Dear design office,

We are a regional health authority. Many of our small clinics have no sonographer, so we want a patient station for remote ultrasound: a robotic arm on a wheeled medical cart, with a touchscreen. It holds an ordinary probe on the patient while a doctor steers it from the main hospital. Doctor and patient must see and hear each other. We buy by tender, 120 stations a year.

The probe's grip is 36 by 22 mm. Held upright, it must reach skin 800 mm out from the arm's base and up to 1.1 m above the floor, and press with up to 27.3 N. Our other tools weigh up to 7 kg and fit ISO 9409-1-50-4-M6. The arm must notice a touch anywhere along its length. Staff must be able to move it aside while the probe stays on the skin.

One nurse pushes the cart, with up to 200 N, through one-metre doors. It may weigh 140 kg and take up a square metre of floor. It must not tip on a 10° slope in any arm position, nor when someone pushes the top of the arm with 150 N during a scan.

Our standard touchscreen is 338 by 203 by 26 mm, with VESA 75 holes. It must stay level, move through at least 180 mm of height and stay where it is left.

Supply is 230 V, 850 W at most. IEC 60601-1 applies. The station is wiped with disinfectant daily, and gel gets spilt. If power or control fails, the arm must stop and hold, and staff must still be able to free the patient. Our own technicians must be able to change a failed drive on site.

This is premium equipment: safety and service come first, though price still counts. We expect a medical device maker with machining, sheet metal, welding, painting, plastics, printing and electronics assembly, and with foundries, forges, extruders and catalogue suppliers to call on.

Regards,
Equipment Procurement

## Design

**How long the arm is, and how many axes**

Flange, holder and probe hang 332 mm below the wrist axis. With skin at 1.1 m, the wrist therefore stands at 1.43 m. I put the shoulder at 1.12 m: a mounting face at 835 mm and 286 mm of arm above it. Upper arm and forearm are 459 and 455 mm long. The upper arm is offset by 65 mm at the elbow, the forearm by 53 there and 12 at the wrist, which makes straight lines of 464 and 460 mm, or 923 mm from shoulder to wrist. With the wrist 311 mm above the shoulder, 869 mm of that is horizontal. The flange's axis lies 87 mm further out, at 956 mm, and the probe's 24 mm beside that. The elbow's offset also keeps the two limbs' roll axes 118 mm apart when folded, so the elbow can close to 175°.

Six axes would place the probe, but with the probe held still the elbow could not move either. The brief asks for exactly that, so there are seven.

For touch, one force sensor at the flange is the simple choice. It feels the probe but not a shoulder leaning on the forearm. I put a torque sensor in every joint instead.

**Seven joints from three cartridges**

The worst load is 7 kg with the limbs held out level. I estimate 167 Nm at J2 and 71 at J4 at full stretch, and 80 at J3 with the elbow bent square. At the wrist, a tool centred 50 mm beyond the flange lies 188 mm from J6: 13 Nm, and about 3 more for the wrist itself.

Each joint is a strain-wave gear, frameless motor, brake, two encoders, torque sensor and drive board round a hollow shaft. The flexspline is held on the sensor and the circular spline turns the output, so a 100:1 set gives 101:1. At 70% efficiency the motors give:

- J1, J2: 2.0 × 101 × 0.7 = 141 Nm; rated 140, peak 200
- J3, J4: 1.0 × 101 × 0.7 = 71 Nm; rated 64, peak 100
- J5 to J7: 0.45 × 101 × 0.7 = 32 Nm; rated 28, peak 35

The brakes hold 2.5 × 101 = 252 Nm at J2 and 121 Nm at J4, above the stretched loads.

One size for all seven would save drawings and spares. But I estimate 3.8 kg for the large cartridge and 1.4 kg for the small one. Using the large one in the three outer joints would add 7.2 kg, more than the payload. Three sizes it is.

A cartridge is built and tested on the bench, then screwed into its link from the seam. That is also the repair on site. Its housings are turned aluminium 6061. The sensor is 7075, with six spokes and 0.8 mm webs between them; the webs carry the gauges and close off the gear's grease. Input and motor shafts are steel, the input shaft ground where it fits or runs; the hollow shaft is aluminium.

**Links, caps and leads**

At 120 a year the seven links are sand cast in A356, each round one core, and machined only where something is fitted. Walls are 4.5 mm over most of each link. Milled from solid, the bent forearm could only be hollowed if it were split and joined again.

The two yokes are the delicate castings. Each wraps the barrel it turns about, so its neck is open on one side. Two haunches inside tie the neck to the hub and leave a 22 mm throat for the leads. I estimate 87 MPa at the shoulder yoke's corners against a yield of 165; strain gauges on the first casting must confirm it. A casting above a patient wants a factor of four on its tensile strength of 234 MPa, so the corners must be thickened until they see 58 at most. How much wall that takes, and how leads, screws and cover still fit beside it, has to be worked out.

Caps and covers are nylon, printed from powder: several shapes, small numbers, no tools. O-rings seal caps and hatches.

All arm leads run inside, through hollow shafts of 16, 13 and 9 mm bore. Cores for 48 V, 0 V and 24 V and a data cable go from board to board. Three latching couplings sit behind caps, where a technician can reach them.

**Standing on a square metre**

Weight helps here, but the nurse has to push it. I estimate 29 kg for the arm and 103 kg for the rest, 132 kg in all. Four cast-iron legs under the chassis plate reach 410 mm from their inner screw to the castor. With the castors trailing inward, the wheels stand 330 mm to each side.

In a scanning pose turned sideways, the top of the elbow is at 1.62 m, so 150 N gives 243 Nm. Against it stand 132 × 9.81 × 0.33 = 427 Nm, less about 60 for the overhanging arm and screen: 367 Nm.

The legs' length comes from a harder case: 7 kg stretched out sideways and raised by 45°. The arm then pulls with 118 Nm, and the push comes at 1.82 m and gives 273. Legs of 350 mm would save 5 kg, but put the wheels at 290 mm and leave 127 × 9.81 × 0.29 - 118 = 243 Nm, and the cart would go over. With ballast on such legs the cart would have to weigh 150 kg to stand as firmly as it does now, and the brief allows 140.

The frame is welded steel: two 12.7 mm plates joined by four square tubes. Under 167 Nm a tube sees up to about 670 N, when the arm points across a corner. Handle, console and screen could hang on the top plate, but every knock would then shake the arm's foot. They get their own aluminium column from the chassis. With 200 N on the handle, 354 mm above the shelf that steadies it, the column sees 71 Nm, or 14 MPa in the plain tube.

The cart's covers are vacuum-formed ABS, which wants draft and generous radii but only cheap tools. The console is moulded, because it needs screw bosses inside. That tool is the hardest to justify at this volume.

**A screen that stays put**

The swing arm has two upright pivots, a lift and a tilt. A plain lift arm would tip the screen as it rises, so a parallel link runs in a groove of the arm. From 15° to 80° the 292 mm arm gives 212 mm of height. A 200 N gas spring balances the weight to within 1.6 Nm. Disc springs press each friction disc with 850 N; at a friction of 0.3 and 9.3 mm mean radius that is up to 2.4 Nm a disc, and the lift has two.

**When something fails**

The brakes are closed by springs. The stop button halts the drives, and 0.3 s later two contactors cut both supplies. A second button on the console opens only the elbow's brake, from its own 24 V battery and past controller, bus and processors, so the forearm can be lifted off. With a heavy tool, though, up to 71 Nm then pull it down on the patient, which is 178 N for hands 0.4 m from the elbow. The button must move to the forearm, under those hands, and close the brake when it is let go or clenched; its cable's way has to be worked out. Two thumb screws free the probe with no current at all.

**Building it**

Frame, electrical units and legs come first, and the cartridges are built on the bench. The arm grows from the base outward, and buried leads are plugged before each joint is seated. Caps, probe holder, cart covers, swing arm and console follow.

**Check against the brief**

- Reach 800 mm at 1.1 m: met, at least 930 mm.
- 7 kg: met only for short spells with the limbs held out level, where J2 to J4 work between rated and peak. For longer holds the controller closes the brakes, which carry these loads. With the probe alone they stay under rated.
- 27.3 N: met at the joints; at 0.98 m it is 27 Nm at J2, and it acts against the arm's weight. The pads' grip on the probe is to be tested.
- Touch anywhere, and moving aside with the probe still: provided for; sensitivity to be tested.
- Screen holes and probe grip: met. The bracket's holes are 75 mm apart each way; the holder's slot is 39 mm wide for the 36 mm grip, and its pads stand 21.4 mm apart for the 22.
- Tool flange: met, with four M6 on a 50 mm circle, a 31.5 mm register and a 6 mm dowel hole. The electrical socket sits in the flange's side, because in the recess it would call for a hollow register, which some tools don't have.
- 140 kg: 132 kg by estimate, to be weighed.
- Floor and door: met. Castors turned outward sweep 932 by 992 mm; the screen, raised and folded back, stays inside that width.
- 200 N at the handle: met for strength; the column's 14 MPa, even trebled at its cable hole, is 42 against a yield of about 275. Whether 200 N gets the cart rolling and over a door sill is to be tested; if not, it needs larger castors.
- 10° slope: to be tested. Stretched sideways with 7 kg, and with the screen on the same side, about 260 Nm still hold the cart down, which I estimate as tipping near 18°.
- 150 N during a scan: to be tested. In the scanning pose it is 367 against 243 Nm. Stretched sideways with 7 kg and raised by 45°, it is 427 - 118 = 309 against 273 Nm; the screen on the same side takes no more than the tool's own weight on the wheels gives back.
- Screen: 212 mm of height, met; level, met, as arm and link are both 292 mm between pivots; holding to be tested.
- 850 W: to be tested. Motor supply, logic supply and computer at full load add up to 720 + 120 + 60 = 900 W before losses, so the controller caps the motors at 500 W. At 85% efficiency the station then draws (500 + 120 + 60) / 0.85 = 800 W.
- Stop, hold and release: stop and hold are provided for, safe release is missed until its button is on the forearm; all to be tested on every station, the release with 7 kg on the flange.
- Drive change on site: each cartridge comes out whole, but for J3 and J5 the sealant round a yoke's cover must be cut and renewed; to be tested.
- Sight and sound: camera, speaker and microphone sit behind the front panel; the view past the arm is to be tested.
- IEC 60601-1: missed until the shoulder yoke's corners have their factor of four, where they now have 234 / 87 = 2.7; then to be tested.
- Wiping and spills: to be tested. While the probe is on, the tool socket's mouth is open to gel and needs a bought screw cap, which is not drawn.
- Price: not costed.

One more weak spot is heat. At a lasting 13.5 A in 45 °C air I expect the large joints' power stages near 139 °C, with parts good for 150. That is too close for an estimate, and 7 kg held out level takes about 16 A. Before release the temperature must be measured in a closed link, which also sets how long such a spell may last. If 13.5 A proves too much, the power stages need a heat path to the brake housing.

I have yet to put yoke corners and release button right in the model that follows. Both hold up its release.

design.py (build123d, millimetres) builds the pieces and their assembly, and ends with product, the parts list, where each made piece names the folder of its shop programs. Its other words: bodies: what moves as one, the first standing still; joins: how the copies of a body hold; joints: a tree, each at 0 in the pose drawn; stops: copies that meet at the end of a range; loops: pins that close a linkage; couples: gears, screws, belts and cables; cables: drawn only; order: each copy with the way it comes from, and how far; show: about six seconds of the product at work; yearly: how many are made in a year; spec: the ratings, loads, sizes and flows of such a product; drives: what moves each axis; tools: tool points with their payload; tolerances: datums, sizes and fits that matter, by piece. Part 1 of 5:

FILE: design.py
"""Patient station of a remote ultrasound system: a seven-axis torque-sensing arm with a probe holder, on a cart with a screen."""

import functools
import math
from bisect import bisect
from collections import defaultdict
from itertools import accumulate
from types import SimpleNamespace

from build123d import *


# ---------------------------------------------------------------- The arm's axes
MOUNT_Z = 835  # mounting face above the floor
SHOULDER_Z = 286  # mounting face to J2
UPPER_ARM = 459  # J2 to J4, along J3
ELBOW_AHEAD = 65  # J4 ahead of J3
FOREARM_BEHIND = 53  # J5 behind J4
FOREARM = 455  # J4 to J6, along J5
WRIST_BEHIND = 12  # J6 behind J5
TOOL_AHEAD = 87  # J7 ahead of J6
TOOL_BELOW = 117  # J6 to the flange face
POSE = (-15, 11, 15, 128.5, -9, -140.5, -15)
TRAVEL = ((-179, 179), (-90, 90), (-179, 179), (0, 175), (-179, 179), (-179, 179), (-179, 179))

# Each link is drawn with the arm stretched upward: x across, -y ahead, z along the arm.
LINK_0 = Pos(0, 0, MOUNT_Z)
LINK_1 = LINK_0 * Pos(0, 0, SHOULDER_Z) * Rot(0, 0, POSE[0])
LINK_2 = LINK_1 * Rot(POSE[1], 0, 0)
LINK_3 = LINK_2 * Rot(0, 0, POSE[2])
LINK_4 = LINK_3 * Pos(0, -ELBOW_AHEAD, UPPER_ARM) * Rot(POSE[3], 0, 0)
LINK_5 = LINK_4 * Pos(0, FOREARM_BEHIND, 0) * Rot(0, 0, POSE[4])
LINK_6 = LINK_5 * Pos(0, WRIST_BEHIND, FOREARM) * Rot(POSE[5], 0, 0)
LINK_7 = LINK_6 * Pos(0, -TOOL_AHEAD, -TOOL_BELOW) * Rot(0, 0, POSE[6])

# The output faces of the joints, along their axes, and the gap that shows there
J1_FACE, J2_FACE, J3_FACE, J4_FACE, J5_FACE, J6_FACE, J7_FACE = -118, -58, 96, -56, 86, -57, -84
SEAM = 0.8
WALL = 4.5  # of the cast links
SADDLE_GAP = 3  # between a yoke and the barrel that it wraps; both stay as cast, but the yoke's hub is faced to beyond the barrel's rim

# ---------------------------------------------------------------- The arm's skin
BASE_R, SHOULDER_R, ELBOW_R, WRIST_R = 70, 73, 60, 51
SHOULDER_BLEND, ELBOW_BLEND, WRIST_BLEND = 16, 12, 12  # where a limb meets its barrel
# Barrels: (radius, place along the axis), from the seam to the cap; a tangent arc leads to the last point.
SHOULDER_BARREL = [(SHOULDER_R, J2_FACE + SEAM), (SHOULDER_R, 86), (62, 101)]
SHOULDER_HUB = [(SHOULDER_R, J2_FACE), (SHOULDER_R, -78), (54, -100)]
ELBOW_BARREL = [(ELBOW_R - 1, J4_FACE + SEAM), (ELBOW_R, 0), (ELBOW_R - 1.5, 78), (54, 90)]
ELBOW_HUB = [(ELBOW_R - 1, J4_FACE), (ELBOW_R - 1.5, -76), (41, -95)]
WRIST_BARREL = [(WRIST_R, J6_FACE + SEAM), (WRIST_R + 1, 0), (WRIST_R, 45), (41, 78)]
WRIST_HUB = [(WRIST_R, J6_FACE), (WRIST_R, -103), (41, -117)]
# Limbs: rows of (z, x0, x1, y0, y1, fullness)
SHOULDER_NECK = [(J1_FACE, -70, 70, -70, 70, 2), (-102, -70, 70, -69, 69, 2), (-85, -62, 76, -65, 65, 2), (-67, -44, 82, -56, 56, 2.2), (-50, -38, 84, -49, 49, 2.5), (-30, -34, 84, -46, 46, 2.6)]
SHOULDER_YOKE = [(14, -93, -20, -62, 62, 3), (32, -93, 20, -63, 63, 3), (48, -93, 44, -59, 59, 2.8), (64, -89, 58, -57, 57, 2.3), (80, -79, 64, -61, 61, 2), (J3_FACE, -66, 66, -66, 66, 2)]
UPPER_LIMB = [(J3_FACE + SEAM, -66, 66, -66, 66, 2), (150, -67, 67, -68, 68, 2), (205, -66, 68, -68, 68, 2), (250, -54, 67, -56, 62, 2.2), (330, -42, 69, -47, 47, 2.6), (385, -47, 77, -55, 30, 2.8), (420, -50, 81, -59, 14, 3), (455, -50, 80, -60, -10, 3)]
ELBOW_YOKE = [(6, -80, 30, -1, 51, 2.5), (20, -83, 44, -2, 78, 2.4), (40, -82, 52, -3, 98, 2.3), (62, -71, 57, -4, 108, 2.1), (J5_FACE, -58, 58, -5, 111, 2)]
FORE_LIMB = [(J5_FACE + SEAM, -58, 58, -58, 58, 2), (135, -58, 58, -57, 57, 2), (185, -62, 53, -53, 54, 2), (215, -75, 36, -47, 50, 2), (245, -98, -10, -37, 44, 2), (272, -116, -51, -27, 41, 2), (298, -123, -66, -19, 40, 2), (322, -124, -69, -16, 39, 2), (338, -123, -69, -15, 39, 2), (368, -123, -69, -15, 39, 2), (405, -116, -63, -19, 43, 2.3), (440, -111, -62, -26, 50, 2.6)]
TOOL_HOUSING = [(J7_FACE + SEAM, -50, 50, -137, -37, 2), (-55, -53, 53, -141, -31, 2.2), (-20, -55, 55, -143, -22, 2.5), (15, -55, 55, -143, -22, 2.5), (35, -54, 54, -141, -28, 2.3), (52, -52, 52, -139, -35, 2)]
WRIST_BRIDGE = [(-80, -46, 46, -46, 46, 2.6), (-45, -52, 52, -48, 48, 3), (-8, -52, 50, -49, 49, 4)]  # along y: (y, x0, x1, z0, z1, fullness)


# ---------------------------------------------------------------- Lofted limbs
def section(z, x0, x1, y0, y1, n, parted):
    """A limb's outline at z. n: 2 an ellipse, more is fuller. It is widest on the parting plane: "x" for x = 0, else midway."""
    mid_x, mid_y, edges = 0 if parted == "x" else (x0 + x1) / 2, (y0 + y1) / 2, []
    for side, x_end in ((1, x1), (-1, x0)):
        turns = [k * math.pi / 400 for k in range(401)]
        fine = [Vector(mid_x + (x_end - mid_x) * (abs(math.sin(t)) ** (2 / n) if 0 < k < 400 else 0), mid_y - side * (y1 - mid_y) * math.copysign(abs(math.cos(t)) ** (2 / n), math.cos(t)), z) for k, t in enumerate(turns)]
        run = [0, *accumulate((b - a).length for a, b in zip(fine, fine[1:]))]
        spots = [(bisect(run, s := run[-1] * k / 10) - 1, s) for k in range(1, 10)]
        points = [fine[0], *(fine[i] + (fine[i + 1] - fine[i]) * ((s - run[i]) / (run[i + 1] - run[i])) for i, s in spots), fine[-1]]
        edges.append(Edge.make_spline(points, [Vector(way * side * run[-1] / 10, 0, 0) for way in (1, -1)], parameters=list(range(11)), scale=False))
    return Wire(edges)


def row_at(rows, z):
    """The row at z, on curves that pass through the given rows and never overshoot them."""
    rates = [[(v - u) / (b[0] - a[0]) for u, v in zip(a, b)] for a, b in zip(rows, rows[1:])]
    slopes = [rates[0], *([2 * p * q / (p + q) if p * q > 0 else 0 for p, q in zip(a, b)] for a, b in zip(rates, rates[1:])), rates[-1]]
    k = min(max(bisect([r[0] for r in rows], z) - 1, 0), len(rows) - 2)
    h = rows[k + 1][0] - rows[k][0]
    t = (z - rows[k][0]) / h
    return [(1 + 2 * t) * (1 - t) ** 2 * a + t * (1 - t) ** 2 * h * p + t * t * (3 - 2 * t) * b + t * t * (t - 1) * h * q for a, b, p, q in zip(rows[k], rows[k + 1], slopes[k], slopes[k + 1])]


def limb(rows, wall=0, start=None, end=None, parted="y", step=18):
    """A smooth solid through the rows, from z = start to end; with wall, the room inside it."""
    start, end = rows[0][0] if start is None else start, rows[-1][0] if end is None else end
    count, wires = max(round((end - start) / step), 4), []
    for k in range(count + 1):
        z = start + (end - start) * k / count
        row, low, high = (row_at(rows, z + d) for d in (0, -4, 4))
        sides = [row[i] + (1 if i % 2 else -1) * wall * math.hypot(1, (high[i] - low[i]) / 8) for i in range(1, 5)]
        wires.append(section(z, *sides, row[5], parted))
    return Solid.make_loft(wires)


def barrel(points, y=0, z=0):
    """A barrel about an axis along x."""
    with BuildPart() as part:
        with BuildSketch(Plane(origin=(0, y, z), x_dir=(0, 0, 1), z_dir=(0, 1, 0))):
            with BuildLine():
                Polyline(points[-1], (0, points[-1][1]), (0, points[0][1]), *points[:-1])
                TangentArc(*points[-2:], tangent=Vector(points[-2]) - Vector(points[-3]))
            make_face()
        revolve(axis=Axis((0, y, z), (1, 0, 0)))
    return part.solid()


def blended(body, neck, radius):
    """A barrel and its limb, with the corner between them rounded."""
    with BuildPart() as part:
        add(body)
        add(neck)
        fillet(part.edges().filter_by(lambda edge: all(skin.shell().distance_to(edge @ 0.4) < 0.01 for skin in (body, neck))), radius)
    return part.solid()


def drum(radius, x0, x1, y=0, z=0):
    """A cylinder along x."""
    return Solid.make_cylinder(radius, x1 - x0, Plane(origin=(x0, y, z), x_dir=(0, 0, 1), z_dir=(1, 0, 0)))


def post(radius, z0, z1, x=0, y=0):
    """A cylinder along z."""
    return Solid.make_cylinder(radius, z1 - z0, Plane((x, y, z0)))


# ---------------------------------------------------------------- Turned outlines, holes and standard parts
PITCH = {2: 0.4, 2.5: 0.45, 3: 0.5, 4: 0.7, 5: 0.8, 6: 1, 8: 1.25, 10: 1.5, 12: 1.75}
CLEAR = {2: 2.4, 2.5: 2.9, 3: 3.4, 4: 4.5, 5: 5.5, 6: 6.6, 8: 9, 10: 11, 12: 13.5}
HEAD = {2: (3.8, 1.5), 2.5: (4.5, 2), 3: (5.5, 2.5), 4: (7, 3), 5: (8.5, 4), 6: (10, 5), 8: (13, 6), 10: (16, 8)}  # ISO 4762: head, key
BUTTON = {3: (5.7, 1.65, 2), 4: (7.6, 2.2, 2.5), 5: (9.5, 2.75, 3)}  # ISO 7380: head, height, key
BALL_BEARING = {"6801": (12, 21, 5, 14.9), "6802": (15, 24, 5, 17.9), "6803": (17, 26, 5, 19.9), "6804": (20, 32, 7, 23.8), "6805": (25, 37, 7, 28.8)}  # bore, outside, width, inner ring; all are sealed (2RS)
SLIP = 0.015  # on the radius of a spigot, which is turned to g6 in H7
BOND = 0.025  # on the radius of a glued seat
TIGHT = 0.02  # on the diameter of a dowel's hole
SLOT_PLAY, SLOT_RUN = 0.06, 1.5  # across and along the slot for the second dowel of a pair
EDGE_BREAK = 0.3  # on the cut edges of pieces that are too long to tumble
SEAT = 0.005  # on the radius of a bearing's seat: k5 and N6 where it is tight, H6 and g5 where it slides
PINCH = 0.15  # the main bearing's rings, 8 +0/-0.075 wide, stand so far proud of their seats: the plates bear on the rings first
LIP_SQUEEZE = 0.35
LEAD = 0.4  # lead-in chamfer
LEAD_HOLE_D, LEAD_SLOT, BRAKE_LEAD_HOLE_D, LINER = 3.5, 2.4, 5, 0.4  # a lead is laid into its hole through the slot; the brake's plug passes its hole
BEND = 3.1  # a cable's bend radius, in diameters


def broken(points):
    """An outline's corners; a third number at a corner is a chamfer of that size."""
    out = []
    for before, (r, z, *size), after in zip([points[-1], *points], points, [*points[1:], points[0]]):
        for far in (before, after) if size else (None,):
            way = size[0] / math.hypot(far[0] - r, far[1] - z) if size else 0
            out.append((r + (far[0] - r) * way, z + (far[1] - z) * way) if size else (r, z))
    return out


def half_section(points):
    """The face between the (radius, z) corners of a turned piece."""
    return Face(Wire.make_polygon([(r, 0, z) for r, z in broken(points)]))


def polar(radius, angle, z=0):
    return (radius * math.cos(math.radians(angle)), radius * math.sin(math.radians(angle)), z)


def spaced(count, first=0):
    return [first + 360 * k / count for k in range(count)]


def holes(diameter, spots, z0, z1):
    """Cuts holes along z from z0 to z1 into the part in hand."""
    with Locations(*[(p[0], p[1], (z0 + z1) / 2) for p in spots]):
        Cylinder(diameter / 2, abs(z1 - z0), mode=Mode.SUBTRACT)


def dowel_seats(d, spots, z, hole_depth, slot_depth, hole_play=TIGHT, slot_play=SLOT_PLAY, run=SLOT_RUN):
    """Cuts the seats of two dowels into the part in hand, from z upward: a hole, and a slot that points at it and leaves their distance free."""
    first, second = (Vector(*p[:2]) for p in spots)
    holes(d + hole_play, spots[:1], z, z + hole_depth)
    with BuildSketch(Plane.XY.offset(z), mode=Mode.PRIVATE) as slot:
        SlotCenterPoint(second, second + (second - first).normalized() * run / 2, d + slot_play)
    extrude(slot.sketch, amount=slot_depth, mode=Mode.SUBTRACT)


def circle(radius, angles):
    return [polar(radius, a) for a in angles]


def make_ring(inner, outer, z0, z1, edge=0.2):
    with BuildPart() as part:
        revolve(half_section([(inner, z0, edge), (outer, z0, edge), (outer, z1, edge), (inner, z1, edge)] if edge else [(inner, z0), (outer, z0), (outer, z1), (inner, z1)]), Axis.Z)
    return part.part


@functools.cache
def make_cap_screw(d, length):
    head, key = HEAD[d]
    with BuildPart() as part:
        revolve(half_section([(0, -length), (d / 2, -length, 0.1 * d), (d / 2, 0), (head / 2, 0), (head / 2, d, 0.1 * d), (0, d)]), Axis.Z)
        with BuildSketch(Plane.XY.offset(d)):
            RegularPolygon(key / 2, 6, major_radius=False)
        extrude(amount=-0.55 * d, mode=Mode.SUBTRACT)
    return part.part


@functools.cache
def make_button_screw(d, length):
    head, height, key = BUTTON[d]
    with BuildPart() as part:
        revolve(half_section([(0, -length), (d / 2, -length, 0.1 * d), (d / 2, 0), (head / 2, 0), (head / 2, 0.15 * height), (0.42 * head, 0.5 * height), (0.65 * key, height), (0, height)]), Axis.Z)
        with BuildSketch(Plane.XY.offset(height)):
            RegularPolygon(key / 2, 6, major_radius=False)
        extrude(amount=-0.6 * height, mode=Mode.SUBTRACT)
    return part.part


def make_dowel(d, length):
    with BuildPart() as part:
        revolve(half_section([(0, 0), (d / 2, 0, 0.1 * d), (d / 2, length, 0.1 * d), (0, length)]), Axis.Z)
    return part.part


def make_bearing_inner(name):
    bore, _, width, ring = BALL_BEARING[name]
    return make_ring(bore / 2, ring / 2, 0, width, 0)


def make_bearing_outer(name):
    _, outside, width, ring = BALL_BEARING[name]
    return make_ring(ring / 2 + 0.05, outside / 2, 0, width, 0.3)


# ---------------------------------------------------------------- The joint cartridges
# z = 0 is the output face, and z runs back into the link that carries the cartridge. Sizes across the axis are radii.
RACE_WIDTH = 8  # crossed roller bearing, square section
PILOT_PROUD, DOWEL_PROUD = 6, 4  # a pilot finds its bore before the dowel finds its hole
TUBE_Z = 2 - PILOT_PROUD  # the hollow shaft's stop in the output flange
HUB_PLATE, LINK_SCREW_LENGTH = 8, 25  # of the link that is screwed to an output
COLLAR = 4  # of the input shaft
SHIM, FLEX_BOSS, FLEX_DOWEL_LENGTH = 0.3, 3, 12
FLEX_ROOM = 0.3  # round the dowels in the shim, and along the radial slot for the second one in the flexspline
SENSOR_SPIGOT, SENSOR_WEB = 3, 0.8  # the web lies between the spokes; it carries the gauges and closes the gear's grease room
STACK_DOWEL, STACK_DOWEL_LENGTH, MOUNT_DOWEL_LENGTH = 3, 16, 10
PRELOAD_GAP = 2  # for the wave spring that takes up the input shaft's end play
HUB_WIDTH, HUB_WALL, HUB_SCREW, HUB_SCREW_LENGTH, HUB_SCREW_CONE, HUB_SCREW_PILOT = 6, 3, 3, 6, 1.1, 2  # of the brake; its set screws are ISO 4027
RETAINER, RETAINER_SCREW = 1.21, 3  # the plate in front of the web bearing
SPLINE_GRIP = 6  # of the output flange, under the heads of the circular spline's screws
GEAR_CORD, GEAR_GLAND, GEAR_GROOVE = 1, 0.8, 1.3  # three O-rings close the gear's grease room at its static joints: their cord, and the height and width of their room
ENCODER, PEG, PEG_AT = 4.5, 1.6, 3.2  # height of rings and read heads; each head stands on two pegs
SPIGOT = 7  # of the brake housing
STANDOFF, STANDOFF_R = 8, 19
BOARD_R, BOARD_HOLE_R, BOARD_HOLE_FLATS, BOARD_THICK = 31, 8, 14, 1.6  # the centre hole is a double D, 16 x 14
OUTPUT_RING_R, RING_HUB, RING_SCREW_Z, RING_END = 15, 3, 4.4, 6
POWER, LOGIC, DATA, RELEASE_LEAD, SIGNAL_LEAD = 2.2, 1.4, 2.4, 2, 1.2  # diameters: PTFE cores of 1.5 and 0.5 mm2, the data cable, the brake release's two-core cable, and the thin leads
CORE_PITCH, CORE_AT, DATA_AT, RELEASE_LEAD_AT = 2.3, 1.2, (-1.8, 0), (-2, 3)  # the three bus cores lie in a row, so far beside the hollow shaft's axis; the two cables lie across from them
CORE_GRIP = 0.3  # the bus grommet's holes are so much smaller than their cores
LINK_ANGLES, SPLINE_ANGLES, DOWEL_ANGLE, KEEPER_ANGLES = spaced(6), spaced(12, 15), 30, (150, 270)
FLEX_ANGLES, FLEX_DOWEL_ANGLES, STACK_ANGLES, STACK_DOWEL_ANGLE, WAVE_ANGLES = spaced(8), spaced(2, 22.5), spaced(6), 90, spaced(3)
STANDOFF_ANGLES, BRAKE_ANGLES, RETAINER_ANGLES = spaced(3), spaced(3, 90), spaced(3, 30)
BELL_ANGLES = (0, 115, 225)  # uneven, so that the brake housing goes on one way only; the key reaches the hub's set screws through these holes
# The board's sockets: (radius, angle). Near is the bus that passes through the joint's own shaft, far the one that comes from outside.
# Bus, data and motor sockets lie flat, the near ones with their mouths toward the shaft; the five small ones stand upright.
SOCKETS = {"far data": (27, 22), "far bus": (12.5, 60), "release": (26.5, 128), "brake": (26, 148), "motor": (12.5, 180), "gauges": (26, 212), "motor encoder": (26.5, 240), "output encoder": (26, 267), "near bus": (28.5, 300), "near data": (26.5, 338)}
BUS_MOUTH, MOTOR_MOUTH, PLUG_END, PLUG, PIN_PITCH = 13.2, 14.2, 20.2, (11.5, 5.2), 3.5  # AMASS MR30: from a socket's pins to its mouth and to the end of its plug; the plug's width and height
DATA_PLUG_END, DATA_PLUG_Z, SMALL_PLUG_TOP = 4.5, 1.6, 6.3  # JST SH, mated


def cartridge(**sizes):
    """One size of cartridge, with the places along the axis that follow from its sizes."""
    j = SimpleNamespace(**sizes)
    j.journal, j.seat, j.seat_width = (v / n for v, n in zip(BALL_BEARING[j.input_bearing], (2, 2, 1)))
    j.tube, j.tail_seat, j.tail_width = (v / n for v, n in zip(BALL_BEARING[j.tail_bearing], (2, 2, 1)))
    j.tail_seat -= SEAT
    j.race_out, j.shell, j.bell, j.flex_bore, j.hub = j.race + RACE_WIDTH, j.stator + 3, j.brake + 3.5, j.journal + 0.5, j.journal + 2
    j.ledge, j.rebate, j.groove, j.retainer_r = j.spline - 1, j.race - 1.5, j.race_out + 0.8, j.seat + 5
    j.mount_angles = spaced(j.mount_count)
    j.keeper_angles = spaced(2, 180 / j.mount_count)
    j.mount_dowel_spot = polar(j.mount_r, 540 / j.mount_count)
    j.race_z = j.mount_screw + 4.5
    j.seat_z = j.race_z + 15
    j.gear_z = j.race_z + 10.5
    j.front_z = j.gear_z - COLLAR - 0.5 - j.seat_width
    j.sensor_z = j.gear_z + j.cup_length
    j.plate_z = j.sensor_z - SHIM - FLEX_BOSS - j.plate_thick
    j.motor_z = j.sensor_z + j.sensor_thick
    j.head_z = j.motor_z + 1.5 - j.flex_screw
    j.web_z = j.motor_z + 3.5
    j.nose_z = j.web_z + j.seat_width
    j.stator_z = j.nose_z + 3
    j.ring_z = j.stator_z + j.stator_length + 1.5
    j.bell_z = j.ring_z + ENCODER
    j.brake_z = j.bell_z + 0.5
    j.hub_screw_z = j.brake_z + HUB_WIDTH / 2
    j.tail_z = j.brake_z + j.brake_length
    j.rear_z = j.tail_z + j.tail_width + 3
    j.board_z = j.rear_z + STANDOFF
    j.lead_r, j.brake_lead_r = (j.bell + j.stator) / 2, j.brake - BRAKE_LEAD_HOLE_D / 2
    j.phase_angles = [SOCKETS["motor"][1] + k * math.degrees(5 / j.lead_r) for k in (-1, 0, 1)]
    j.lead_angles = [*j.phase_angles, SOCKETS["motor encoder"][1]]
    j.motor_head = Rot(0, 0, SOCKETS["motor encoder"][1] + 18) * Pos(j.brake + 4, 0, j.bell_z) * Rot(180, 0, 0)
    j.output_head = Rot(0, 0, SOCKETS["output encoder"][1]) * Pos(OUTPUT_RING_R + 4.5, 0, j.rear_z)
    return j


# The gear sets are long cups of sizes 25, 20 and 17 with the wide bore (26, 21, 18) and the usual boss (40, 32, 27.2). clip: a DIN 471 groove, its width and its ring's thickness.
LARGE = cartridge(name="Large", race=45, pilot=22.5, link_r=30, link_screw=6, dowel=5, dowel_length=20, flange=64, mount_r=58.5, mount_screw=5, mount_count=8, mount_length=30, mount_dowel=4, body=53, cavity=43.5,
                  gear=25, spline=42.5, spline_r=37.5, spline_screw=4, spline_width=10, spline_length=14, cup=31, cup_length=34, wave_width=9, wave_r=18, wave_bore=14, collar=22, lip_out=16, lip_width=4, clip=(23.9, 1.3, 1.2),
                  plate=20, plate_thick=14, flex_r=16.5, flex_screw=4, flex_length=14, flex_dowel=3, sensor_thick=7, window_r=34, window=11, spoke=7, stack_r=49.2, stack_screw=4, stack_length=20, input_bearing="6805", tail_bearing="6804", bore=8,
                  stator=42.5, stator_length=32, air_gap=26, rotor=18, brake=29, brake_length=18, motor_nm=2.0, motor_amps=13.5, phase=2.2, brake_nm=2.5, rated=140, peak=200, speed=150, grams=(220, 60, 150, 640, 190, 250, 130))
MEDIUM = cartridge(name="Medium", race=35, pilot=20, link_r=26, link_screw=5, dowel=4, dowel_length=18, flange=54, mount_r=49, mount_screw=4, mount_count=6, mount_length=25, mount_dowel=3, body=44, cavity=36,
                   gear=20, spline=35, spline_r=30, spline_screw=3, spline_width=8, spline_length=12, cup=25.5, cup_length=29, wave_width=8, wave_r=15, wave_bore=11, collar=18.5, lip_out=13, lip_width=4, clip=(19, 1.3, 1.2),
                   plate=16, plate_thick=11.5, flex_r=13.25, flex_screw=3, flex_length=12, flex_dowel=3, sensor_thick=6, window_r=28, window=9, spoke=5.5, stack_r=41, stack_screw=3, stack_length=16, input_bearing="6804", tail_bearing="6802", bore=6.5,
                   stator=35, stator_length=24, air_gap=21, rotor=14, brake=24, brake_length=16, motor_nm=1.0, motor_amps=6.7, phase=1.6, brake_nm=1.2, rated=64, peak=100, speed=150, grams=(110, 35, 90, 330, 100, 150, 100))
SMALL = cartridge(name="Small", race=30, pilot=16, link_r=22, link_screw=4, dowel=3, dowel_length=16, flange=46, mount_r=42.5, mount_screw=3, mount_count=6, mount_length=25, mount_dowel=3, body=39, cavity=31,
                  gear=17, spline=30, spline_r=25.5, spline_screw=2.5, spline_width=6.5, spline_length=12, cup=22, cup_length=26.5, wave_width=8, wave_r=13, wave_bore=9.5, collar=16.5, lip_out=11.5, lip_width=3, clip=(16.2, 1.1, 1),
                  plate=13.6, plate_thick=10.5, flex_r=11.3, flex_screw=2.5, flex_length=12, flex_dowel=2.5, sensor_thick=5, window_r=24, window=7, spoke=3.5, stack_r=35.9, stack_screw=3, stack_length=16, input_bearing="6803", tail_bearing="6801", bore=4.5,
                  stator=30, stator_length=18, air_gap=18, rotor=12, brake=19.5, brake_length=14, motor_nm=0.45, motor_amps=3.8, phase=1.4, brake_nm=0.4, rated=28, peak=35, speed=180, grams=(60, 22, 60, 180, 55, 85, 85))


def make_inner_plate(j):
    """Clamps the main bearing's inner ring; the next link is screwed through it."""
    with BuildPart() as part:
        revolve(half_section([(j.pilot, 0, LEAD), (j.race + 2.5, 0, LEAD), (j.race + 2.5, j.race_z, LEAD), (j.pilot, j.race_z, 0.8)]), Axis.Z)
        holes(CLEAR[j.link_screw], circle(j.link_r, LINK_ANGLES), 0, j.race_z)
        holes(j.dowel + TIGHT, circle(j.link_r, [DOWEL_ANGLE]), 0, j.race_z)
        holes(CLEAR[3], circle(j.link_r, KEEPER_ANGLES), 0, j.race_z)
        holes(6.2, circle(j.link_r, KEEPER_ANGLES), 0, j.race_z - 4)
    return part.part


def make_outer_plate(j):
    """Clamps the main bearing's outer ring and carries its seal."""
    front, back, inner = j.race_z - 4, j.race_z - 1, j.race + 5.5
    with BuildPart() as part:
        revolve(half_section([(inner, front, LEAD), (j.flange - 0.2, front, LEAD), (j.flange - 0.2, back), (j.race_out - SLIP, back), (j.race_out - SLIP, j.race_z, 0.3), (inner, j.race_z)]), Axis.Z)
        holes(CLEAR[j.mount_screw], circle(j.mount_r, j.mount_angles), front, back)
        holes(CLEAR[3], circle(j.mount_r, j.keeper_angles), front, back)
    return part.part


def make_output_flange(j):
    """Screwed to the circular spline from the front, when the gear is in mesh. An O-ring in its corner seals against the inner plate."""
    face, shoulder, pocket, floor = j.race_z + PINCH, j.race_z + RACE_WIDTH, j.gear_z - COLLAR - 0.5, j.front_z - PRELOAD_GAP
    gland = j.race_z + GEAR_GLAND
    with BuildPart() as part:
        revolve(half_section([
            (j.bore, -PILOT_PROUD, 0.8), (j.pilot - SLIP, -PILOT_PROUD, 0.8), (j.pilot - SLIP, face), (j.rebate, face), (j.rebate, gland), (j.race - SEAT, gland, 0.3), (j.race - SEAT, shoulder), (j.race + 2.5, shoulder),
            (j.race + 2.5, j.gear_z + 1.5, LEAD), (j.spline + SLIP, j.gear_z + 1.5, LEAD), (j.spline + SLIP, j.gear_z), (j.collar + 1, j.gear_z), (j.collar + 1, pocket), (j.seat + SEAT, pocket, LEAD), (j.seat + SEAT, floor),
            (j.tube + BOND, floor, LEAD), (j.tube + BOND, TUBE_Z), (j.bore, TUBE_Z)]), Axis.Z)
        holes(j.link_screw, circle(j.link_r, LINK_ANGLES), face, j.gear_z)
        holes(j.dowel - TIGHT, circle(j.link_r, [DOWEL_ANGLE]), face, j.gear_z)
        holes(CLEAR[j.spline_screw], circle(j.spline_r, SPLINE_ANGLES), face, j.gear_z)
        holes(HEAD[j.spline_screw][0] + 0.4, circle(j.spline_r, SPLINE_ANGLES), face, j.gear_z - SPLINE_GRIP)
        holes(3, circle(j.link_r, KEEPER_ANGLES), face, j.gear_z)
    return part.part


def make_gear_housing(j):
    """The circular spline lies on its ledge while the wave generator goes in, and runs 0.5 clear of it. O-rings seal against outer plate and sensor."""
    front, shoulder, back = j.race_z - 1 + PINCH, j.race_z + RACE_WIDTH, j.sensor_z - SHIM
    ledge, gland = j.gear_z + j.spline_width + 0.5, j.sensor_z - GEAR_GLAND
    with BuildPart() as part:
        revolve(half_section([
            (j.race_out + SEAT, front, LEAD), (j.flange - 0.2, front, LEAD), (j.flange - 0.2, j.seat_z, LEAD), (j.body - 0.06, j.seat_z), (j.body - 0.06, j.seat_z + 6), (j.body - 0.3, j.seat_z + 7), (j.body - 0.3, back, LEAD),
            (j.ledge + GEAR_GROOVE, back), (j.ledge + GEAR_GROOVE, gland), (j.ledge, gland), (j.ledge, ledge), (j.cavity, ledge),
            (j.cavity, j.gear_z + 2), (j.race + 5.5, j.gear_z + 2), (j.race + 5.5, shoulder), (j.race_out + SEAT, shoulder)]), Axis.Z)
        add(make_ring(j.groove, j.groove + GEAR_GROOVE, front, front - PINCH + GEAR_GLAND, 0), mode=Mode.SUBTRACT)
        holes(CLEAR[j.mount_screw], circle(j.mount_r, j.mount_angles), front, j.seat_z)
        holes(3, circle(j.mount_r, j.keeper_angles), front, front + 9)
        holes(j.mount_dowel - TIGHT, [j.mount_dowel_spot], j.seat_z + DOWEL_PROUD - MOUNT_DOWEL_LENGTH - 1, j.seat_z)
        holes(j.stack_screw, circle(j.stack_r, STACK_ANGLES), back - 11, back)
        holes(STACK_DOWEL - TIGHT, circle(j.stack_r, [STACK_DOWEL_ANGLE]), j.web_z - STACK_DOWEL_LENGTH, back)
    return part.part


def make_torque_sensor(j):
    """A hub on six spokes with thin shear webs between them; the rim is clamped between the housings and centres them."""
    rim, spigot, front, back = j.cavity - 2.5, j.cavity - SLIP, j.sensor_z - SENSOR_SPIGOT, j.motor_z + 1.5
    half = 30 - math.degrees(math.asin((j.window + j.spoke) / 2 / j.window_r))
    with BuildPart() as part:
        revolve(half_section([
            (j.flex_bore, j.sensor_z, LEAD), (j.ledge - 1.2, j.sensor_z), (j.ledge - 1.2, front), (j.ledge - SLIP, front, LEAD), (j.ledge - SLIP, j.sensor_z), (j.body - 0.3, j.sensor_z),
            (j.body - 0.3, j.motor_z), (spigot, j.motor_z), (spigot, back, LEAD), (rim, back), (rim, j.motor_z), (j.plate + 1, j.motor_z), (j.plate + 1, j.head_z), (j.flex_bore, j.head_z)]), Axis.Z)
        with BuildSketch(Plane.XY.offset(j.sensor_z)):
            with PolarLocations(0, 6):
                SlotArc(Edge.make_three_point_arc(*circle(j.window_r, (-half, 0, half))), j.window)
        extrude(amount=j.sensor_thick - SENSOR_WEB, mode=Mode.SUBTRACT)
        flex_holes(j, j.sensor_z, j.head_z)
        holes(CLEAR[j.stack_screw], circle(j.stack_r, STACK_ANGLES), j.sensor_z, j.motor_z)
        holes(STACK_DOWEL + TIGHT, circle(j.stack_r, [STACK_DOWEL_ANGLE]), j.sensor_z, j.motor_z)
    return part.part


def flex_holes(j, z0, z1, play=-TIGHT):
    """For the screws and dowels that pass through the flexspline's boss. Sensor and mounting plate are finish-reamed together, and both grip the dowels."""
    holes(CLEAR[j.flex_screw], circle(j.flex_r, FLEX_ANGLES), z0, z1)
    holes(j.flex_dowel + play, circle(j.flex_r, FLEX_DOWEL_ANGLES), z0, z1)


def make_mounting_plate(j):
    """Clamps the flexspline on the sensor's hub, and carries the gear's lip seal; its holes are blind, and the rim of the clamped stack gets a bead of sealant, so that no grease passes."""
    back, floor = j.plate_z + j.plate_thick, j.plate_z + j.lip_width
    with BuildPart() as part:
        revolve(half_section([(j.lip_out, j.plate_z, LEAD), (j.plate, j.plate_z, LEAD), (j.plate, back, LEAD), (j.flex_bore, back), (j.flex_bore, floor), (j.lip_out, floor)]), Axis.Z)
        holes(j.flex_screw, circle(j.flex_r, FLEX_ANGLES), floor + 1.3, back)
        holes(j.flex_dowel - TIGHT, circle(j.flex_r, FLEX_DOWEL_ANGLES), j.head_z - FLEX_DOWEL_LENGTH - 1, back)
    return part.part


def make_input_shaft(j, stock=0):
    """One piece from the wave generator to the brake. Journals, pilot and seal land are ground."""
    collar, wave_end, end, (groove, width, thick) = j.gear_z - COLLAR, j.gear_z + j.wave_width, j.brake_z + HUB_WIDTH, j.clip
    journal, tail, pilot, clip_z = j.journal + SEAT + stock, j.journal + (SEAT + stock if stock else -2 * SEAT), j.wave_bore + stock, j.web_z - thick
    with BuildPart() as part:
        revolve(half_section([
            (j.tube + 0.5, j.front_z), (journal, j.front_z, LEAD), (journal, collar - 0.5), (j.journal + 1.4, collar - 0.5), (j.journal + 1.4, collar), (j.collar, collar), (j.collar, j.gear_z),
            (pilot, j.gear_z), (pilot, wave_end, LEAD), (journal, wave_end), (journal, clip_z), (groove / 2, clip_z), (groove / 2, clip_z + width), (journal, clip_z + width),
            (journal, j.nose_z), (tail, j.nose_z + 0.5), (tail, end, 0.7), (j.tube + 0.5, end)]), Axis.Z)
        holes(3, circle(j.wave_r, WAVE_ANGLES), collar, j.gear_z)
        with Locations(*hub_screws(j, j.journal)):
            CounterSinkHole(HUB_SCREW_PILOT / 2, HUB_SCREW / 2, 4, 90)
    return part.part


def radial(radius, angle, z):
    """A place on a cartridge's side; its z points outward."""
    return Rot(0, 0, angle) * Pos(radius, 0, z) * Rot(0, 90, 0)


def hub_screws(j, radius):
    """The places of the three set screws that pass brake hub and motor shaft; their cones seat in the input shaft."""
    return [radial(radius, a, j.hub_screw_z) for a in BELL_ANGLES]


def make_motor_shaft(j):
    """A sleeve that is centred over its whole length by the input shaft's ground tail, and slides off it when the set screws are undone; carries rotor, encoder ring and brake hub."""
    bore, shoulder, end = j.journal + SEAT, j.stator_z + j.stator_length, j.brake_z + HUB_WIDTH
    with BuildPart() as part:
        revolve(half_section([
            (bore, j.nose_z, LEAD), (j.journal + 1.4, j.nose_z), (j.journal + 1.4, j.stator_z - 1), (j.rotor - BOND, j.stator_z - 1, LEAD), (j.rotor - BOND, shoulder), (j.rotor + 2, shoulder), (j.rotor + 2, j.ring_z),
            (j.rotor - BOND, j.ring_z), (j.rotor - BOND, j.brake_z, LEAD), (j.hub - BOND, j.brake_z), (j.hub - BOND, end, LEAD), (bore, end)]), Axis.Z)
        with Locations(*hub_screws(j, j.hub)):
            Cylinder((HUB_SCREW + 0.1) / 2, 8, mode=Mode.SUBTRACT)
    return part.part


def make_hollow_shaft(j):
    """Turns with the output; guards the cables and carries the output encoder's ring. It slides out of its tail bearing."""
    front, end = TUBE_Z + LINER, j.rear_z + RING_END
    with BuildPart() as part:
        revolve(half_section([(j.bore, front, 0.3), (j.tube - SEAT, front, 0.3), (j.tube - SEAT, end, 0.3), (j.bore, end, 0.3)]), Axis.Z)
    return part.part


NOTCH = 5  # for the strain gauges' lead


def make_motor_housing(j):
    flange, end = j.web_z + 1, j.bell_z + SPIGOT
    with BuildPart() as part:
        revolve(half_section([
            (j.cavity, j.motor_z, LEAD), (j.body - 0.3, j.motor_z), (j.body - 0.3, flange, LEAD), (j.shell, flange), (j.shell, end, LEAD), (j.stator + BOND, end, LEAD), (j.stator + BOND, j.stator_z), (j.stator - 2, j.stator_z),
            (j.stator - 2, j.nose_z + 1.5), (j.seat - 1.7, j.nose_z + 1.5), (j.seat - 1.7, j.nose_z), (j.seat - SEAT, j.nose_z), (j.seat - SEAT, j.web_z, LEAD), (j.cavity, j.web_z)]), Axis.Z)
        holes(CLEAR[j.stack_screw], circle(j.stack_r, STACK_ANGLES), j.motor_z, flange)
        holes(STACK_DOWEL + TIGHT, circle(j.stack_r, [STACK_DOWEL_ANGLE]), j.motor_z, flange)
        holes(RETAINER_SCREW, circle(j.retainer_r, RETAINER_ANGLES), j.web_z, j.stator_z)
        with BuildSketch(Plane.XY.offset(j.motor_z)):
            with PolarLocations(j.cavity + 8, 1, SOCKETS["gauges"][1]):
                SlotCenterToCenter(20, NOTCH)
        extrude(amount=flange - j.motor_z, mode=Mode.SUBTRACT)
        with Locations(*[radial(j.shell - 1, a, j.bell_z + SPIGOT / 2) for a in BELL_ANGLES]):
            Cylinder(CLEAR[2.5] / 2, 6, mode=Mode.SUBTRACT)
    return part.part


def make_bearing_retainer(j):
    """Holds the web bearing's outer ring against the wave generator's thrust toward the output: 200 N at most, in a brake stop."""
    with BuildPart() as part:
        with BuildSketch():
            Circle(j.retainer_r + 4)
            Circle(j.seat - 1.5, mode=Mode.SUBTRACT)
        extrude(amount=RETAINER)
        holes(CLEAR[RETAINER_SCREW], circle(j.retainer_r, RETAINER_ANGLES), 0, RETAINER)
    return part.part


def make_brake_housing(j, slotted=True):
    """Closes the motor; holds the brake, the hollow shaft's bearing, both read heads and the board. Slots let the finished leads in from the rim."""
    stop, inner = j.bell_z + SPIGOT, j.brake + 0.1
    with BuildPart() as part:
        revolve(half_section([
            (inner, j.bell_z, LEAD), (j.stator, j.bell_z, LEAD), (j.stator, stop), (j.shell, stop), (j.shell, stop + 2, LEAD), (j.bell, stop + 2), (j.bell, j.rear_z, LEAD),
            (j.tail_seat - 1.7, j.rear_z), (j.tail_seat - 1.7, j.tail_z + j.tail_width), (j.tail_seat, j.tail_z + j.tail_width), (j.tail_seat, j.tail_z, LEAD), (inner, j.tail_z)]), Axis.Z)
        holes(CLEAR[3], circle(j.brake - 4, BRAKE_ANGLES), j.tail_z, j.rear_z)
        holes(2.5, circle(STANDOFF_R, STANDOFF_ANGLES), j.rear_z - 6.3, j.rear_z)
        holes(6.2, circle(j.brake - 4, BRAKE_ANGLES), j.tail_z + 3.5, j.rear_z)
        for head in (j.motor_head, j.output_head):
            with Locations(head):
                Cylinder(1, 5.5, align=(Align.CENTER, Align.CENTER, Align.MAX), mode=Mode.SUBTRACT)
                with Locations((0, -PEG_AT), (0, PEG_AT)):
                    Cylinder(PEG / 2, 2.5, align=(Align.CENTER, Align.CENTER, Align.MAX), mode=Mode.SUBTRACT)
        holes(LEAD_HOLE_D, circle(j.lead_r, j.lead_angles), j.bell_z, stop + 2)
        if slotted:
            with Locations(*[Rot(0, 0, a) * Pos(j.lead_r, 0, j.bell_z) for a in j.lead_angles]):
                Box(j.shell, LEAD_SLOT, SPIGOT + 2, align=(Align.MIN, Align.CENTER, Align.MIN), mode=Mode.SUBTRACT)
        holes(BRAKE_LEAD_HOLE_D, circle(j.brake_lead_r, [SOCKETS["brake"][1]]), j.tail_z, j.rear_z)
        with Locations(*[radial((inner + j.stator) / 2, a, j.bell_z + SPIGOT / 2) for a in BELL_ANGLES]):
            Cylinder(2.5 / 2, j.stator - inner + 1, mode=Mode.SUBTRACT)
    return part.part


def board_hole(grow=0):
    """The double D; its flats lie across x."""
    with BuildSketch() as outline:
        Circle(BOARD_HOLE_R + grow)
        Rectangle(BOARD_HOLE_FLATS + 2 * grow, 2 * BOARD_R, mode=Mode.INTERSECT)
    return outline.sketch


def make_drive_board():
    with BuildPart() as part:
        with BuildSketch():
            Circle(BOARD_R)
            add(board_hole(), rotation=SOCKETS["near bus"][1], mode=Mode.SUBTRACT)
        extrude(amount=BOARD_THICK)
        holes(2.7, circle(STANDOFF_R, STANDOFF_ANGLES), 0, BOARD_THICK)
    return part.part


# Bought parts of a cartridge; teeth, rollers and windings are inside them.
def make_main_bearing_inner(j):
    return make_ring(j.race, j.race + 3.95, j.race_z, j.race_z + RACE_WIDTH, 0.3)


def make_main_bearing_outer(j):
    return make_ring(j.race + 4, j.race_out, j.race_z, j.race_z + RACE_WIDTH, 0.3)


def make_main_seal(j):
    lip, outside = j.race + 2.5 - LIP_SQUEEZE, j.race + 5.6
    with BuildPart() as part:
        revolve(half_section([(lip, j.race_z - 3), (outside, j.race_z - 3.5), (outside, j.race_z - 0.5), (j.race + 4.5, j.race_z - 0.5), (j.race + 4.5, j.race_z - 2.3), (lip, j.race_z - 2)]), Axis.Z)
    return part.part


def make_gear_seal(j):
    z0, z1, lip, outside = j.plate_z, j.plate_z + j.lip_width, j.journal - LIP_SQUEEZE, j.lip_out + 0.1
    with BuildPart() as part:
        revolve(half_section([(lip, z0 + 0.5), (j.journal + 1, z0 + 0.5), (j.lip_out - 1, z1 - 1), (j.lip_out - 1, z0), (outside, z0), (outside, z1), (j.journal + 1.5, z1), (lip, z0 + 1.2)]), Axis.Z)
    return part.part


def make_circlip(j):
    """The web bearing's shoulder on the input shaft."""
    groove, _, thick = j.clip
    with BuildPart() as part:
        add(make_ring(groove / 2, j.journal + 1.7, j.web_z - thick, j.web_z, 0))
        with Locations((j.journal, 0, j.web_z)):
            Box(8, 2, 4, mode=Mode.SUBTRACT)
    return part.part


def make_circular_spline(j):
    with BuildPart() as part:
        add(make_ring(j.cup + 0.05, j.spline, j.gear_z, j.gear_z + j.spline_width, 0.3))
        holes(j.spline_screw, circle(j.spline_r, SPLINE_ANGLES), j.gear_z, j.gear_z + j.spline_width)
    return part.part


def make_flexspline(j):
    back = j.sensor_z - SHIM
    with BuildPart() as part:
        revolve(half_section([
            (j.cup - 0.6, j.gear_z + 0.5), (j.cup, j.gear_z + 0.5), (j.cup, back - 1, 1), (j.plate, back - 1), (j.plate, back), (j.flex_bore, back),
            (j.flex_bore, back - FLEX_BOSS), (j.plate, back - FLEX_BOSS), (j.plate, back - 1.6), (j.cup - 0.6, back - 1.6, 0.7)]), Axis.Z)
        holes(CLEAR[j.flex_screw], circle(j.flex_r, FLEX_ANGLES), back - FLEX_BOSS, back)
        dowel_seats(j.flex_dowel, circle(j.flex_r, FLEX_DOWEL_ANGLES), back - FLEX_BOSS, FLEX_BOSS, FLEX_BOSS, -TIGHT, TIGHT, FLEX_ROOM)
    return part.part


def make_wave_generator(j):
    back = j.gear_z + j.wave_width
    with BuildPart() as part:
        revolve(half_section([(j.wave_bore + SLIP, j.gear_z), (j.collar, j.gear_z), (j.collar, j.gear_z + 1), (j.cup - 0.65, j.gear_z + 1, 0.3), (j.cup - 0.65, back, 0.3), (j.wave_bore + SLIP, back)]), Axis.Z)
        holes(CLEAR[3], circle(j.wave_r, WAVE_ANGLES), j.gear_z, back)
        holes(5.8, circle(j.wave_r, WAVE_ANGLES), j.gear_z + 4, back)
    return part.part


def make_friction_shim(j):
    with BuildPart() as part:
        add(make_ring(j.flex_bore, j.plate, j.sensor_z - SHIM, j.sensor_z, 0))
        flex_holes(j, j.sensor_z - SHIM, j.sensor_z, FLEX_ROOM)
    return part.part


def make_rim_shim(j):
    """Under the sensor's rim, where the joint's whole torque passes into the gear housing."""
    with BuildPart() as part:
        add(make_ring(j.cavity + 0.1, j.body - 0.3, j.sensor_z - SHIM, j.sensor_z, 0))
        holes(CLEAR[j.stack_screw], circle(j.stack_r, [*STACK_ANGLES, STACK_DOWEL_ANGLE]), j.sensor_z - SHIM, j.sensor_z)
    return part.part


def make_preload_spring(j):
    """Three turns of wave wire, 4 high when free and 1 when solid; drawn as the room that they take"""
    return make_ring(j.seat - 2, j.seat - 0.1, j.front_z - PRELOAD_GAP, j.front_z, 0)


def make_strain_gauges(j):
    """A full bridge of shear gauges on a foil ring, on the dry side of the six webs."""
    return make_ring(j.window_r - 2.5, j.window_r + 2.5, j.motor_z, j.motor_z + 0.3, 0)


def make_stator(j):
    return make_ring(j.air_gap + 0.5, j.stator, j.stator_z, j.stator_z + j.stator_length, 0.5)


def make_rotor(j):
    return make_ring(j.rotor, j.air_gap, j.stator_z + 2, j.stator_z + j.stator_length, 0.3)


def make_brake_body(j):
    with BuildPart() as part:
        revolve(half_section([(j.hub + 3.1, j.brake_z), (j.brake, j.brake_z, LEAD), (j.brake, j.tail_z, LEAD), (j.tube + 2.5, j.tail_z), (j.tube + 2.5, j.brake_z + 7), (j.hub + 3.1, j.brake_z + 7)]), Axis.Z)
        holes(3, circle(j.brake - 4, BRAKE_ANGLES), j.tail_z - 6.5, j.tail_z)
    return part.part


def make_brake_hub(j):
    with BuildPart() as part:
        add(make_ring(j.hub, j.hub + HUB_WALL, j.brake_z, j.brake_z + HUB_WIDTH))
        with Locations(*hub_screws(j, j.hub)):
            Cylinder(HUB_SCREW / 2, 8, mode=Mode.SUBTRACT)
    return part.part


def make_hub_screw():
    with BuildPart() as part:
        revolve(half_section([(0, -HUB_SCREW_LENGTH), (HUB_SCREW / 2, -HUB_SCREW_LENGTH, HUB_SCREW_CONE), (HUB_SCREW / 2, 0), (0, 0)]), Axis.Z)
        with BuildSketch():
            RegularPolygon(HUB_SCREW / 4, 6, major_radius=False)
        extrude(amount=-2, mode=Mode.SUBTRACT)
    return part.part


def make_motor_ring(j):
    with BuildPart() as part:
        revolve(half_section([(j.rotor, j.ring_z), (j.brake - 0.5, j.ring_z), (j.brake - 0.5, j.ring_z + 3.5), (j.brake - 2.5, j.ring_z + 3.5), (j.brake - 2.5, j.ring_z + 1.5), (j.rotor + 2, j.ring_z + 1.5), (j.rotor + 2, j.ring_z + 4), (j.rotor, j.ring_z + 4)]), Axis.Z)
    return part.part


def make_output_ring(j):
    """The magnetic track, on a hub with a set screw; its nose stops on the tail bearing's inner ring."""
    bore, hub, nose, front, end = j.tube + SEAT, j.tube + RING_HUB, j.tail_z + j.tail_width, j.rear_z + 0.5, j.rear_z + RING_END
    with BuildPart() as part:
        revolve(half_section([(bore, nose, 0.3), (j.tube + 1.4, nose), (j.tube + 1.4, front), (OUTPUT_RING_R, front), (OUTPUT_RING_R, front + 2.3), (hub, front + 2.3), (hub, end), (bore, end)]), Axis.Z)
        with Locations(radial(hub - RING_HUB / 2, 0, j.rear_z + RING_SCREW_Z)):
            Cylinder(1, RING_HUB + 1, mode=Mode.SUBTRACT)
    return part.part

def make_shaft_liner(j):
    """Its collar is shut in between the hollow shaft's end and the output flange."""
    front, back, outside = -PILOT_PROUD, j.rear_z + RING_END + 0.5, j.bore - 0.03
    with BuildPart() as part:
        revolve(half_section([(j.bore - LINER, front), (outside, front), (outside, TUBE_Z), (j.tube - 0.3, TUBE_Z), (j.tube - 0.3, TUBE_Z + LINER), (outside, TUBE_Z + LINER), (outside, back), (j.bore - LINER, back)]), Axis.Z)
    return part.part


def make_lead_bush(length, hole=LEAD_HOLE_D, bore=POWER, head=True):
    """Slit along its length, so that it goes over a lead that has its plug."""
    with BuildPart() as part:
        Cylinder(hole / 2 + 0.1, length, align=(Align.CENTER, Align.CENTER, Align.MAX))
        if head:
            Cylinder(2.2, 0.8, align=(Align.CENTER, Align.CENTER, Align.MIN))
        holes(bore, [(0, 0)], -length, 1)
        Box(hole, 0.1, 2 * length, align=(Align.MAX, Align.CENTER, Align.CENTER), mode=Mode.SUBTRACT)
    return part.part


def make_bus_grommet():
    """Keyed in the board's centre hole; it grips each core in a hole of its own, so that twist and pull stay off the plugs. Its x points at the near bus socket, toward which the cores bend it."""
    top = BOARD_THICK + 1
    with BuildPart() as part:
        extrude(board_hole(0.15), amount=BOARD_THICK)
        with BuildSketch(Plane.XY.offset(-1), Plane.XY.offset(BOARD_THICK)):
            add(board_hole(0.7))
        extrude(amount=1)
        holes(DATA - CORE_GRIP, [DATA_AT], -1, top)
        holes(RELEASE_LEAD - CORE_GRIP, [RELEASE_LEAD_AT], -1, top)
        for row, d in enumerate((POWER, POWER, LOGIC), -1):
            with Locations(Pos(CORE_AT + BEND * d, row * CORE_PITCH, BOARD_THICK + PLUG[1] / 2 - BEND * d) * Rot(90, 0, 0)):
                Torus(BEND * d, (d - CORE_GRIP) / 2, mode=Mode.SUBTRACT)
    return part.part


def make_power_plug(mouth):
    """What stands out of a flat three-pole socket, whose mouth is at x = 0; one side is chamfered as its key."""
    with BuildPart() as part:
        with BuildSketch(Plane.YZ) as outline:
            Rectangle(*PLUG, align=(Align.CENTER, Align.MIN))
            fillet(outline.vertices().group_by(Axis.X)[0], 2.4)
            chamfer(outline.vertices().group_by(Axis.X)[-1], 1)
        extrude(amount=PLUG_END - mouth)
    return part.part


def make_coupling():
    with BuildPart() as part:
        Box(*COUPLING)
        fillet(part.edges().filter_by(Axis.X), 1.5)
    return part.part


def make_read_head():
    """Stands on z = 0 with its screw at the origin, and reads toward -x."""
    with BuildPart() as part:
        with BuildSketch():
            with Locations((-0.5, 0)):
                RectangleRounded(6.5, 9, 1)
        extrude(amount=ENCODER)
        with Locations((0, -PEG_AT), (0, PEG_AT)):
            Cylinder(PEG / 2 - SLIP, 1.5, align=(Align.CENTER, Align.CENTER, Align.MAX))
        holes(CLEAR[2], [(0, 0)], 0, ENCODER)
        holes(4.1, [(0, 0)], 2, ENCODER)
    return part.part


def make_standoff():
    with BuildPart() as part:
        with BuildSketch():
            RegularPolygon(2.25, 6, major_radius=False)
        extrude(amount=STANDOFF)
        Cylinder(1.25, 4.5, align=(Align.CENTER, Align.CENTER, Align.MAX))
        holes(2.5, [(0, 0)], 2, STANDOFF)
    return part.part


# ---------------------------------------------------------------- The cast links
def along_x(x, y=0, z=0, turn=0):
    """A place whose z points along +x; at no turn its x points down the arm."""
    return Pos(x, y, z) * Rot(0, 90, 0) * Rot(0, 0, turn)


# Each cartridge: its size, its place in the link that carries it, and the place of its output in the link that it turns. The turns bring sockets and screws where there is room.
CARTRIDGES = [
    (LARGE, Pos(0, 0, SHOULDER_Z + J1_FACE) * Rot(180, 0, 0), Pos(0, 0, J1_FACE) * Rot(180, 0, 0) * Rot(0, 0, 30)),
    (LARGE, along_x(J2_FACE, turn=-45), along_x(J2_FACE, turn=-30)),
    (MEDIUM, Pos(0, 0, J3_FACE) * Rot(0, 0, 30), Pos(0, 0, J3_FACE) * Rot(0, 0, 30)),
    (MEDIUM, along_x(J4_FACE, -ELBOW_AHEAD, UPPER_ARM, -15), along_x(J4_FACE, turn=-70)),
    (SMALL, Pos(0, 0, J5_FACE) * Rot(0, 0, 30), Pos(0, FOREARM_BEHIND, J5_FACE)),
    (SMALL, along_x(J6_FACE, turn=-135), along_x(J6_FACE, WRIST_BEHIND, FOREARM, 150)),
    (SMALL, Pos(0, -TOOL_AHEAD, J7_FACE) * Rot(0, 0, 45), Pos(0, 0, TOOL_BELOW + J7_FACE)),
]
# Caps: outer radius, screw circle, opening in the link, height
SHOULDER_CAP, ELBOW_CAP, WRIST_CAP, TOP_CAP = (62, 56, 51, 8), (54, 48, 43, 6), (41, 36, 31.5, 6), (52, 44, 39, 25)
CAP_FLANGE, CAP_SCREW, CAP_GRIP = 6, 2.5, 1.8
CORD, REBATE, REBATE_DEPTH = 2, 2.3, 1.5  # an O-ring lies round the lip of each cap and cover, squeezed by a quarter
# The caps' seats, each in its link; z points outward.
CAP_SEATS = {
    "shoulder": (SHOULDER_CAP, along_x(SHOULDER_BARREL[-1][1], turn=45)),
    "shoulder yoke": (ELBOW_CAP, along_x(SHOULDER_HUB[-1][1]) * Rot(180, 0, 0)),
    "elbow": (ELBOW_CAP, along_x(ELBOW_BARREL[-1][1], -ELBOW_AHEAD, UPPER_ARM)),
    "elbow yoke": (WRIST_CAP, along_x(ELBOW_HUB[-1][1]) * Rot(180, 0, 0)),
    "forearm": (WRIST_CAP, along_x(WRIST_HUB[-1][1], WRIST_BEHIND, FOREARM) * Rot(180, 0, 0)),
    "wrist": (WRIST_CAP, along_x(WRIST_BARREL[-1][1])),
    "top": (TOP_CAP, Pos(0, -TOOL_AHEAD, TOOL_HOUSING[-1][0]) * Rot(0, 0, 15)),
}
# Service covers: length, width, and the floor that they lie on, whose z points outward. J3's board passes the upper one; the forearm's reaches only the plugs of J5.
UPPER_HATCH = (92, 38, Pos(8, -44.5, 290) * Rot(84, 0, 0) * Rot(0, 0, 90))
FORE_HATCH = (72, 32, Pos(-8, 3, 235) * Rot(0, 33, 0))
HATCH_LEDGE, HATCH_SCREW = 5.5, 3
# The bus leads' couplings snap into clips on the hubs of shoulder yoke, elbow yoke and forearm; a clip's x points away from the joint's axis
COUPLING, COUPLING_AT, CLIP_ANGLE, CLIP_GRIP = (26, 13, 6), (4, 0, 14), 210, 7.5
CLIPS = {k: CARTRIDGES[n][2] * Rot(0, 0, CLIP_ANGLE) * Pos(CARTRIDGES[n][0].link_r, 0, -HUB_PLATE) * Rot(180, 0, 0) for k, n in ((2, 1), (4, 3), (5, 5))}
# A cover closes each yoke's saddle, flush with it. It stands on two pillars, and a bead of polyurethane fills the gap to the cast wall
SADDLE_COVER, SADDLE_TIP, SADDLE_STEP, SADDLE_BEAD, SADDLE_SETBACK, PILLAR_R, PILLAR_FOOT_R, PILLAR_GRIP = 2.7, 1.6, 10, 2.5, 0.5, 4.5, 3, 6
SHOULDER_PILLARS, ELBOW_PILLARS, FITTING_SCREW, FITTING_SCREW_LENGTH = (90, 270), (210, 330), 3, 12  # angles on the circle of an output's screws; the screw of pillars and clips
RING_Z, RING_WIDTH, RING_DEPTH = 353, 9, 1.2  # the forearm's dark ring
BASE_FOOT_R, BASE_FOOT, BASE_BOLT_R, BASE_BOLT = 95, 12, 83, 8
BASE_BOLT_ANGLES, BASE_DOWELS, BASE_DOWEL, BASE_SLOT_DEPTH = spaced(4), circle(BASE_BOLT_R, spaced(2, 160)), 6, 9.5
CAST_PLATE = HUB_PLATE + 2  # before it is faced for the screw heads
# Two haunches tie each yoke's open neck to its hub plate. The leads pass the throat between them, which flares toward the roll joint's screws
THROAT, SHOULDER_FLARE, ELBOW_FLARE, ELBOW_THROAT_LEAN, HAUNCH_FILLET = 22, 25, 40, 45, 3
SHOULDER_PLUG, ELBOW_PLUG = 10.5, 7.5  # access holes for the output screws


def ring_end(j):
    """Where the thick ring ends that a cartridge is screwed to."""
    return j.seat_z + 3 * j.mount_screw + 2


def cartridge_seat(j):
    """What is machined out of a link for a cartridge: two bores, tapped holes, and the hole for the dowel that clocks it."""
    with BuildPart() as part:
        revolve(half_section([(0, 0), (j.flange + 0.5, 0), (j.flange + 0.5, SEAM), (j.flange, SEAM + 0.5), (j.flange, j.seat_z), (j.body + 0.5, j.seat_z), (j.body, j.seat_z + 0.5), (j.body, ring_end(j) + 1), (0, ring_end(j) + 1)]), Axis.Z)
        with Locations(*[polar(j.mount_r, a, j.seat_z) for a in j.mount_angles]):
            Cylinder(j.mount_screw / 2, 3 * j.mount_screw, align=(Align.CENTER, Align.CENTER, Align.MIN))
        with Locations((*j.mount_dowel_spot[:2], j.seat_z)):
            Cylinder((j.mount_dowel + TIGHT) / 2, DOWEL_PROUD + 2, align=(Align.CENTER, Align.CENTER, Align.MIN))
    return part.solid()


def head_room(j):
    return j.link_r + HEAD[j.link_screw][0] / 2 + 0.5


def output_seat(j, tapped=()):
    """What is machined out of a link for the output that turns it: pilot bore, screw holes with a face for the heads, dowel hole, and tapped holes for a clip or cover."""
    with BuildPart() as part:
        revolve(half_section([(0, 0.5), (j.pilot + 1, 0.5), (j.pilot, -0.5), (j.pilot, -HUB_PLATE), (head_room(j), -HUB_PLATE), (head_room(j), -CAST_PLATE - 1), (0, -CAST_PLATE - 1)]), Axis.Z)
        with Locations(*[polar(j.link_r, a, -HUB_PLATE / 2) for a in LINK_ANGLES]):
            Cylinder(CLEAR[j.link_screw] / 2, HUB_PLATE + 1)
        with Locations(polar(j.link_r, DOWEL_ANGLE, -HUB_PLATE / 2)):
            Cylinder((j.dowel + TIGHT) / 2, HUB_PLATE + 1)
        for angle in tapped:
            with Locations(polar(j.link_r, angle, -HUB_PLATE / 2)):
                Cylinder(FITTING_SCREW / 2, HUB_PLATE + 1)
    return part.solid()


def cap_seat(name):
    (_, screws, opening, _), place = CAP_SEATS[name]
    return [place * post(opening, -CAP_FLANGE - 1, 1), place * post(opening + REBATE, -REBATE_DEPTH, 1), *(place * post(CAP_SCREW / 2, -CAP_FLANGE - 0.5, 1, *polar(screws, a)[:2]) for a in spaced(4))]


def rounded_face(length, width, radius, z=0):
    face = Face.make_rect(length, width, Plane.XY.offset(z))
    return face.fillet_2d(radius, face.vertices())


def hatch_prism(hatch, grow, z0, z1, shorter=0):
    length, width, place = hatch
    return place * Solid.extrude(rounded_face(length + 2 * grow - shorter, width + 2 * grow, 12 + grow, z0), (0, 0, z1 - z0))
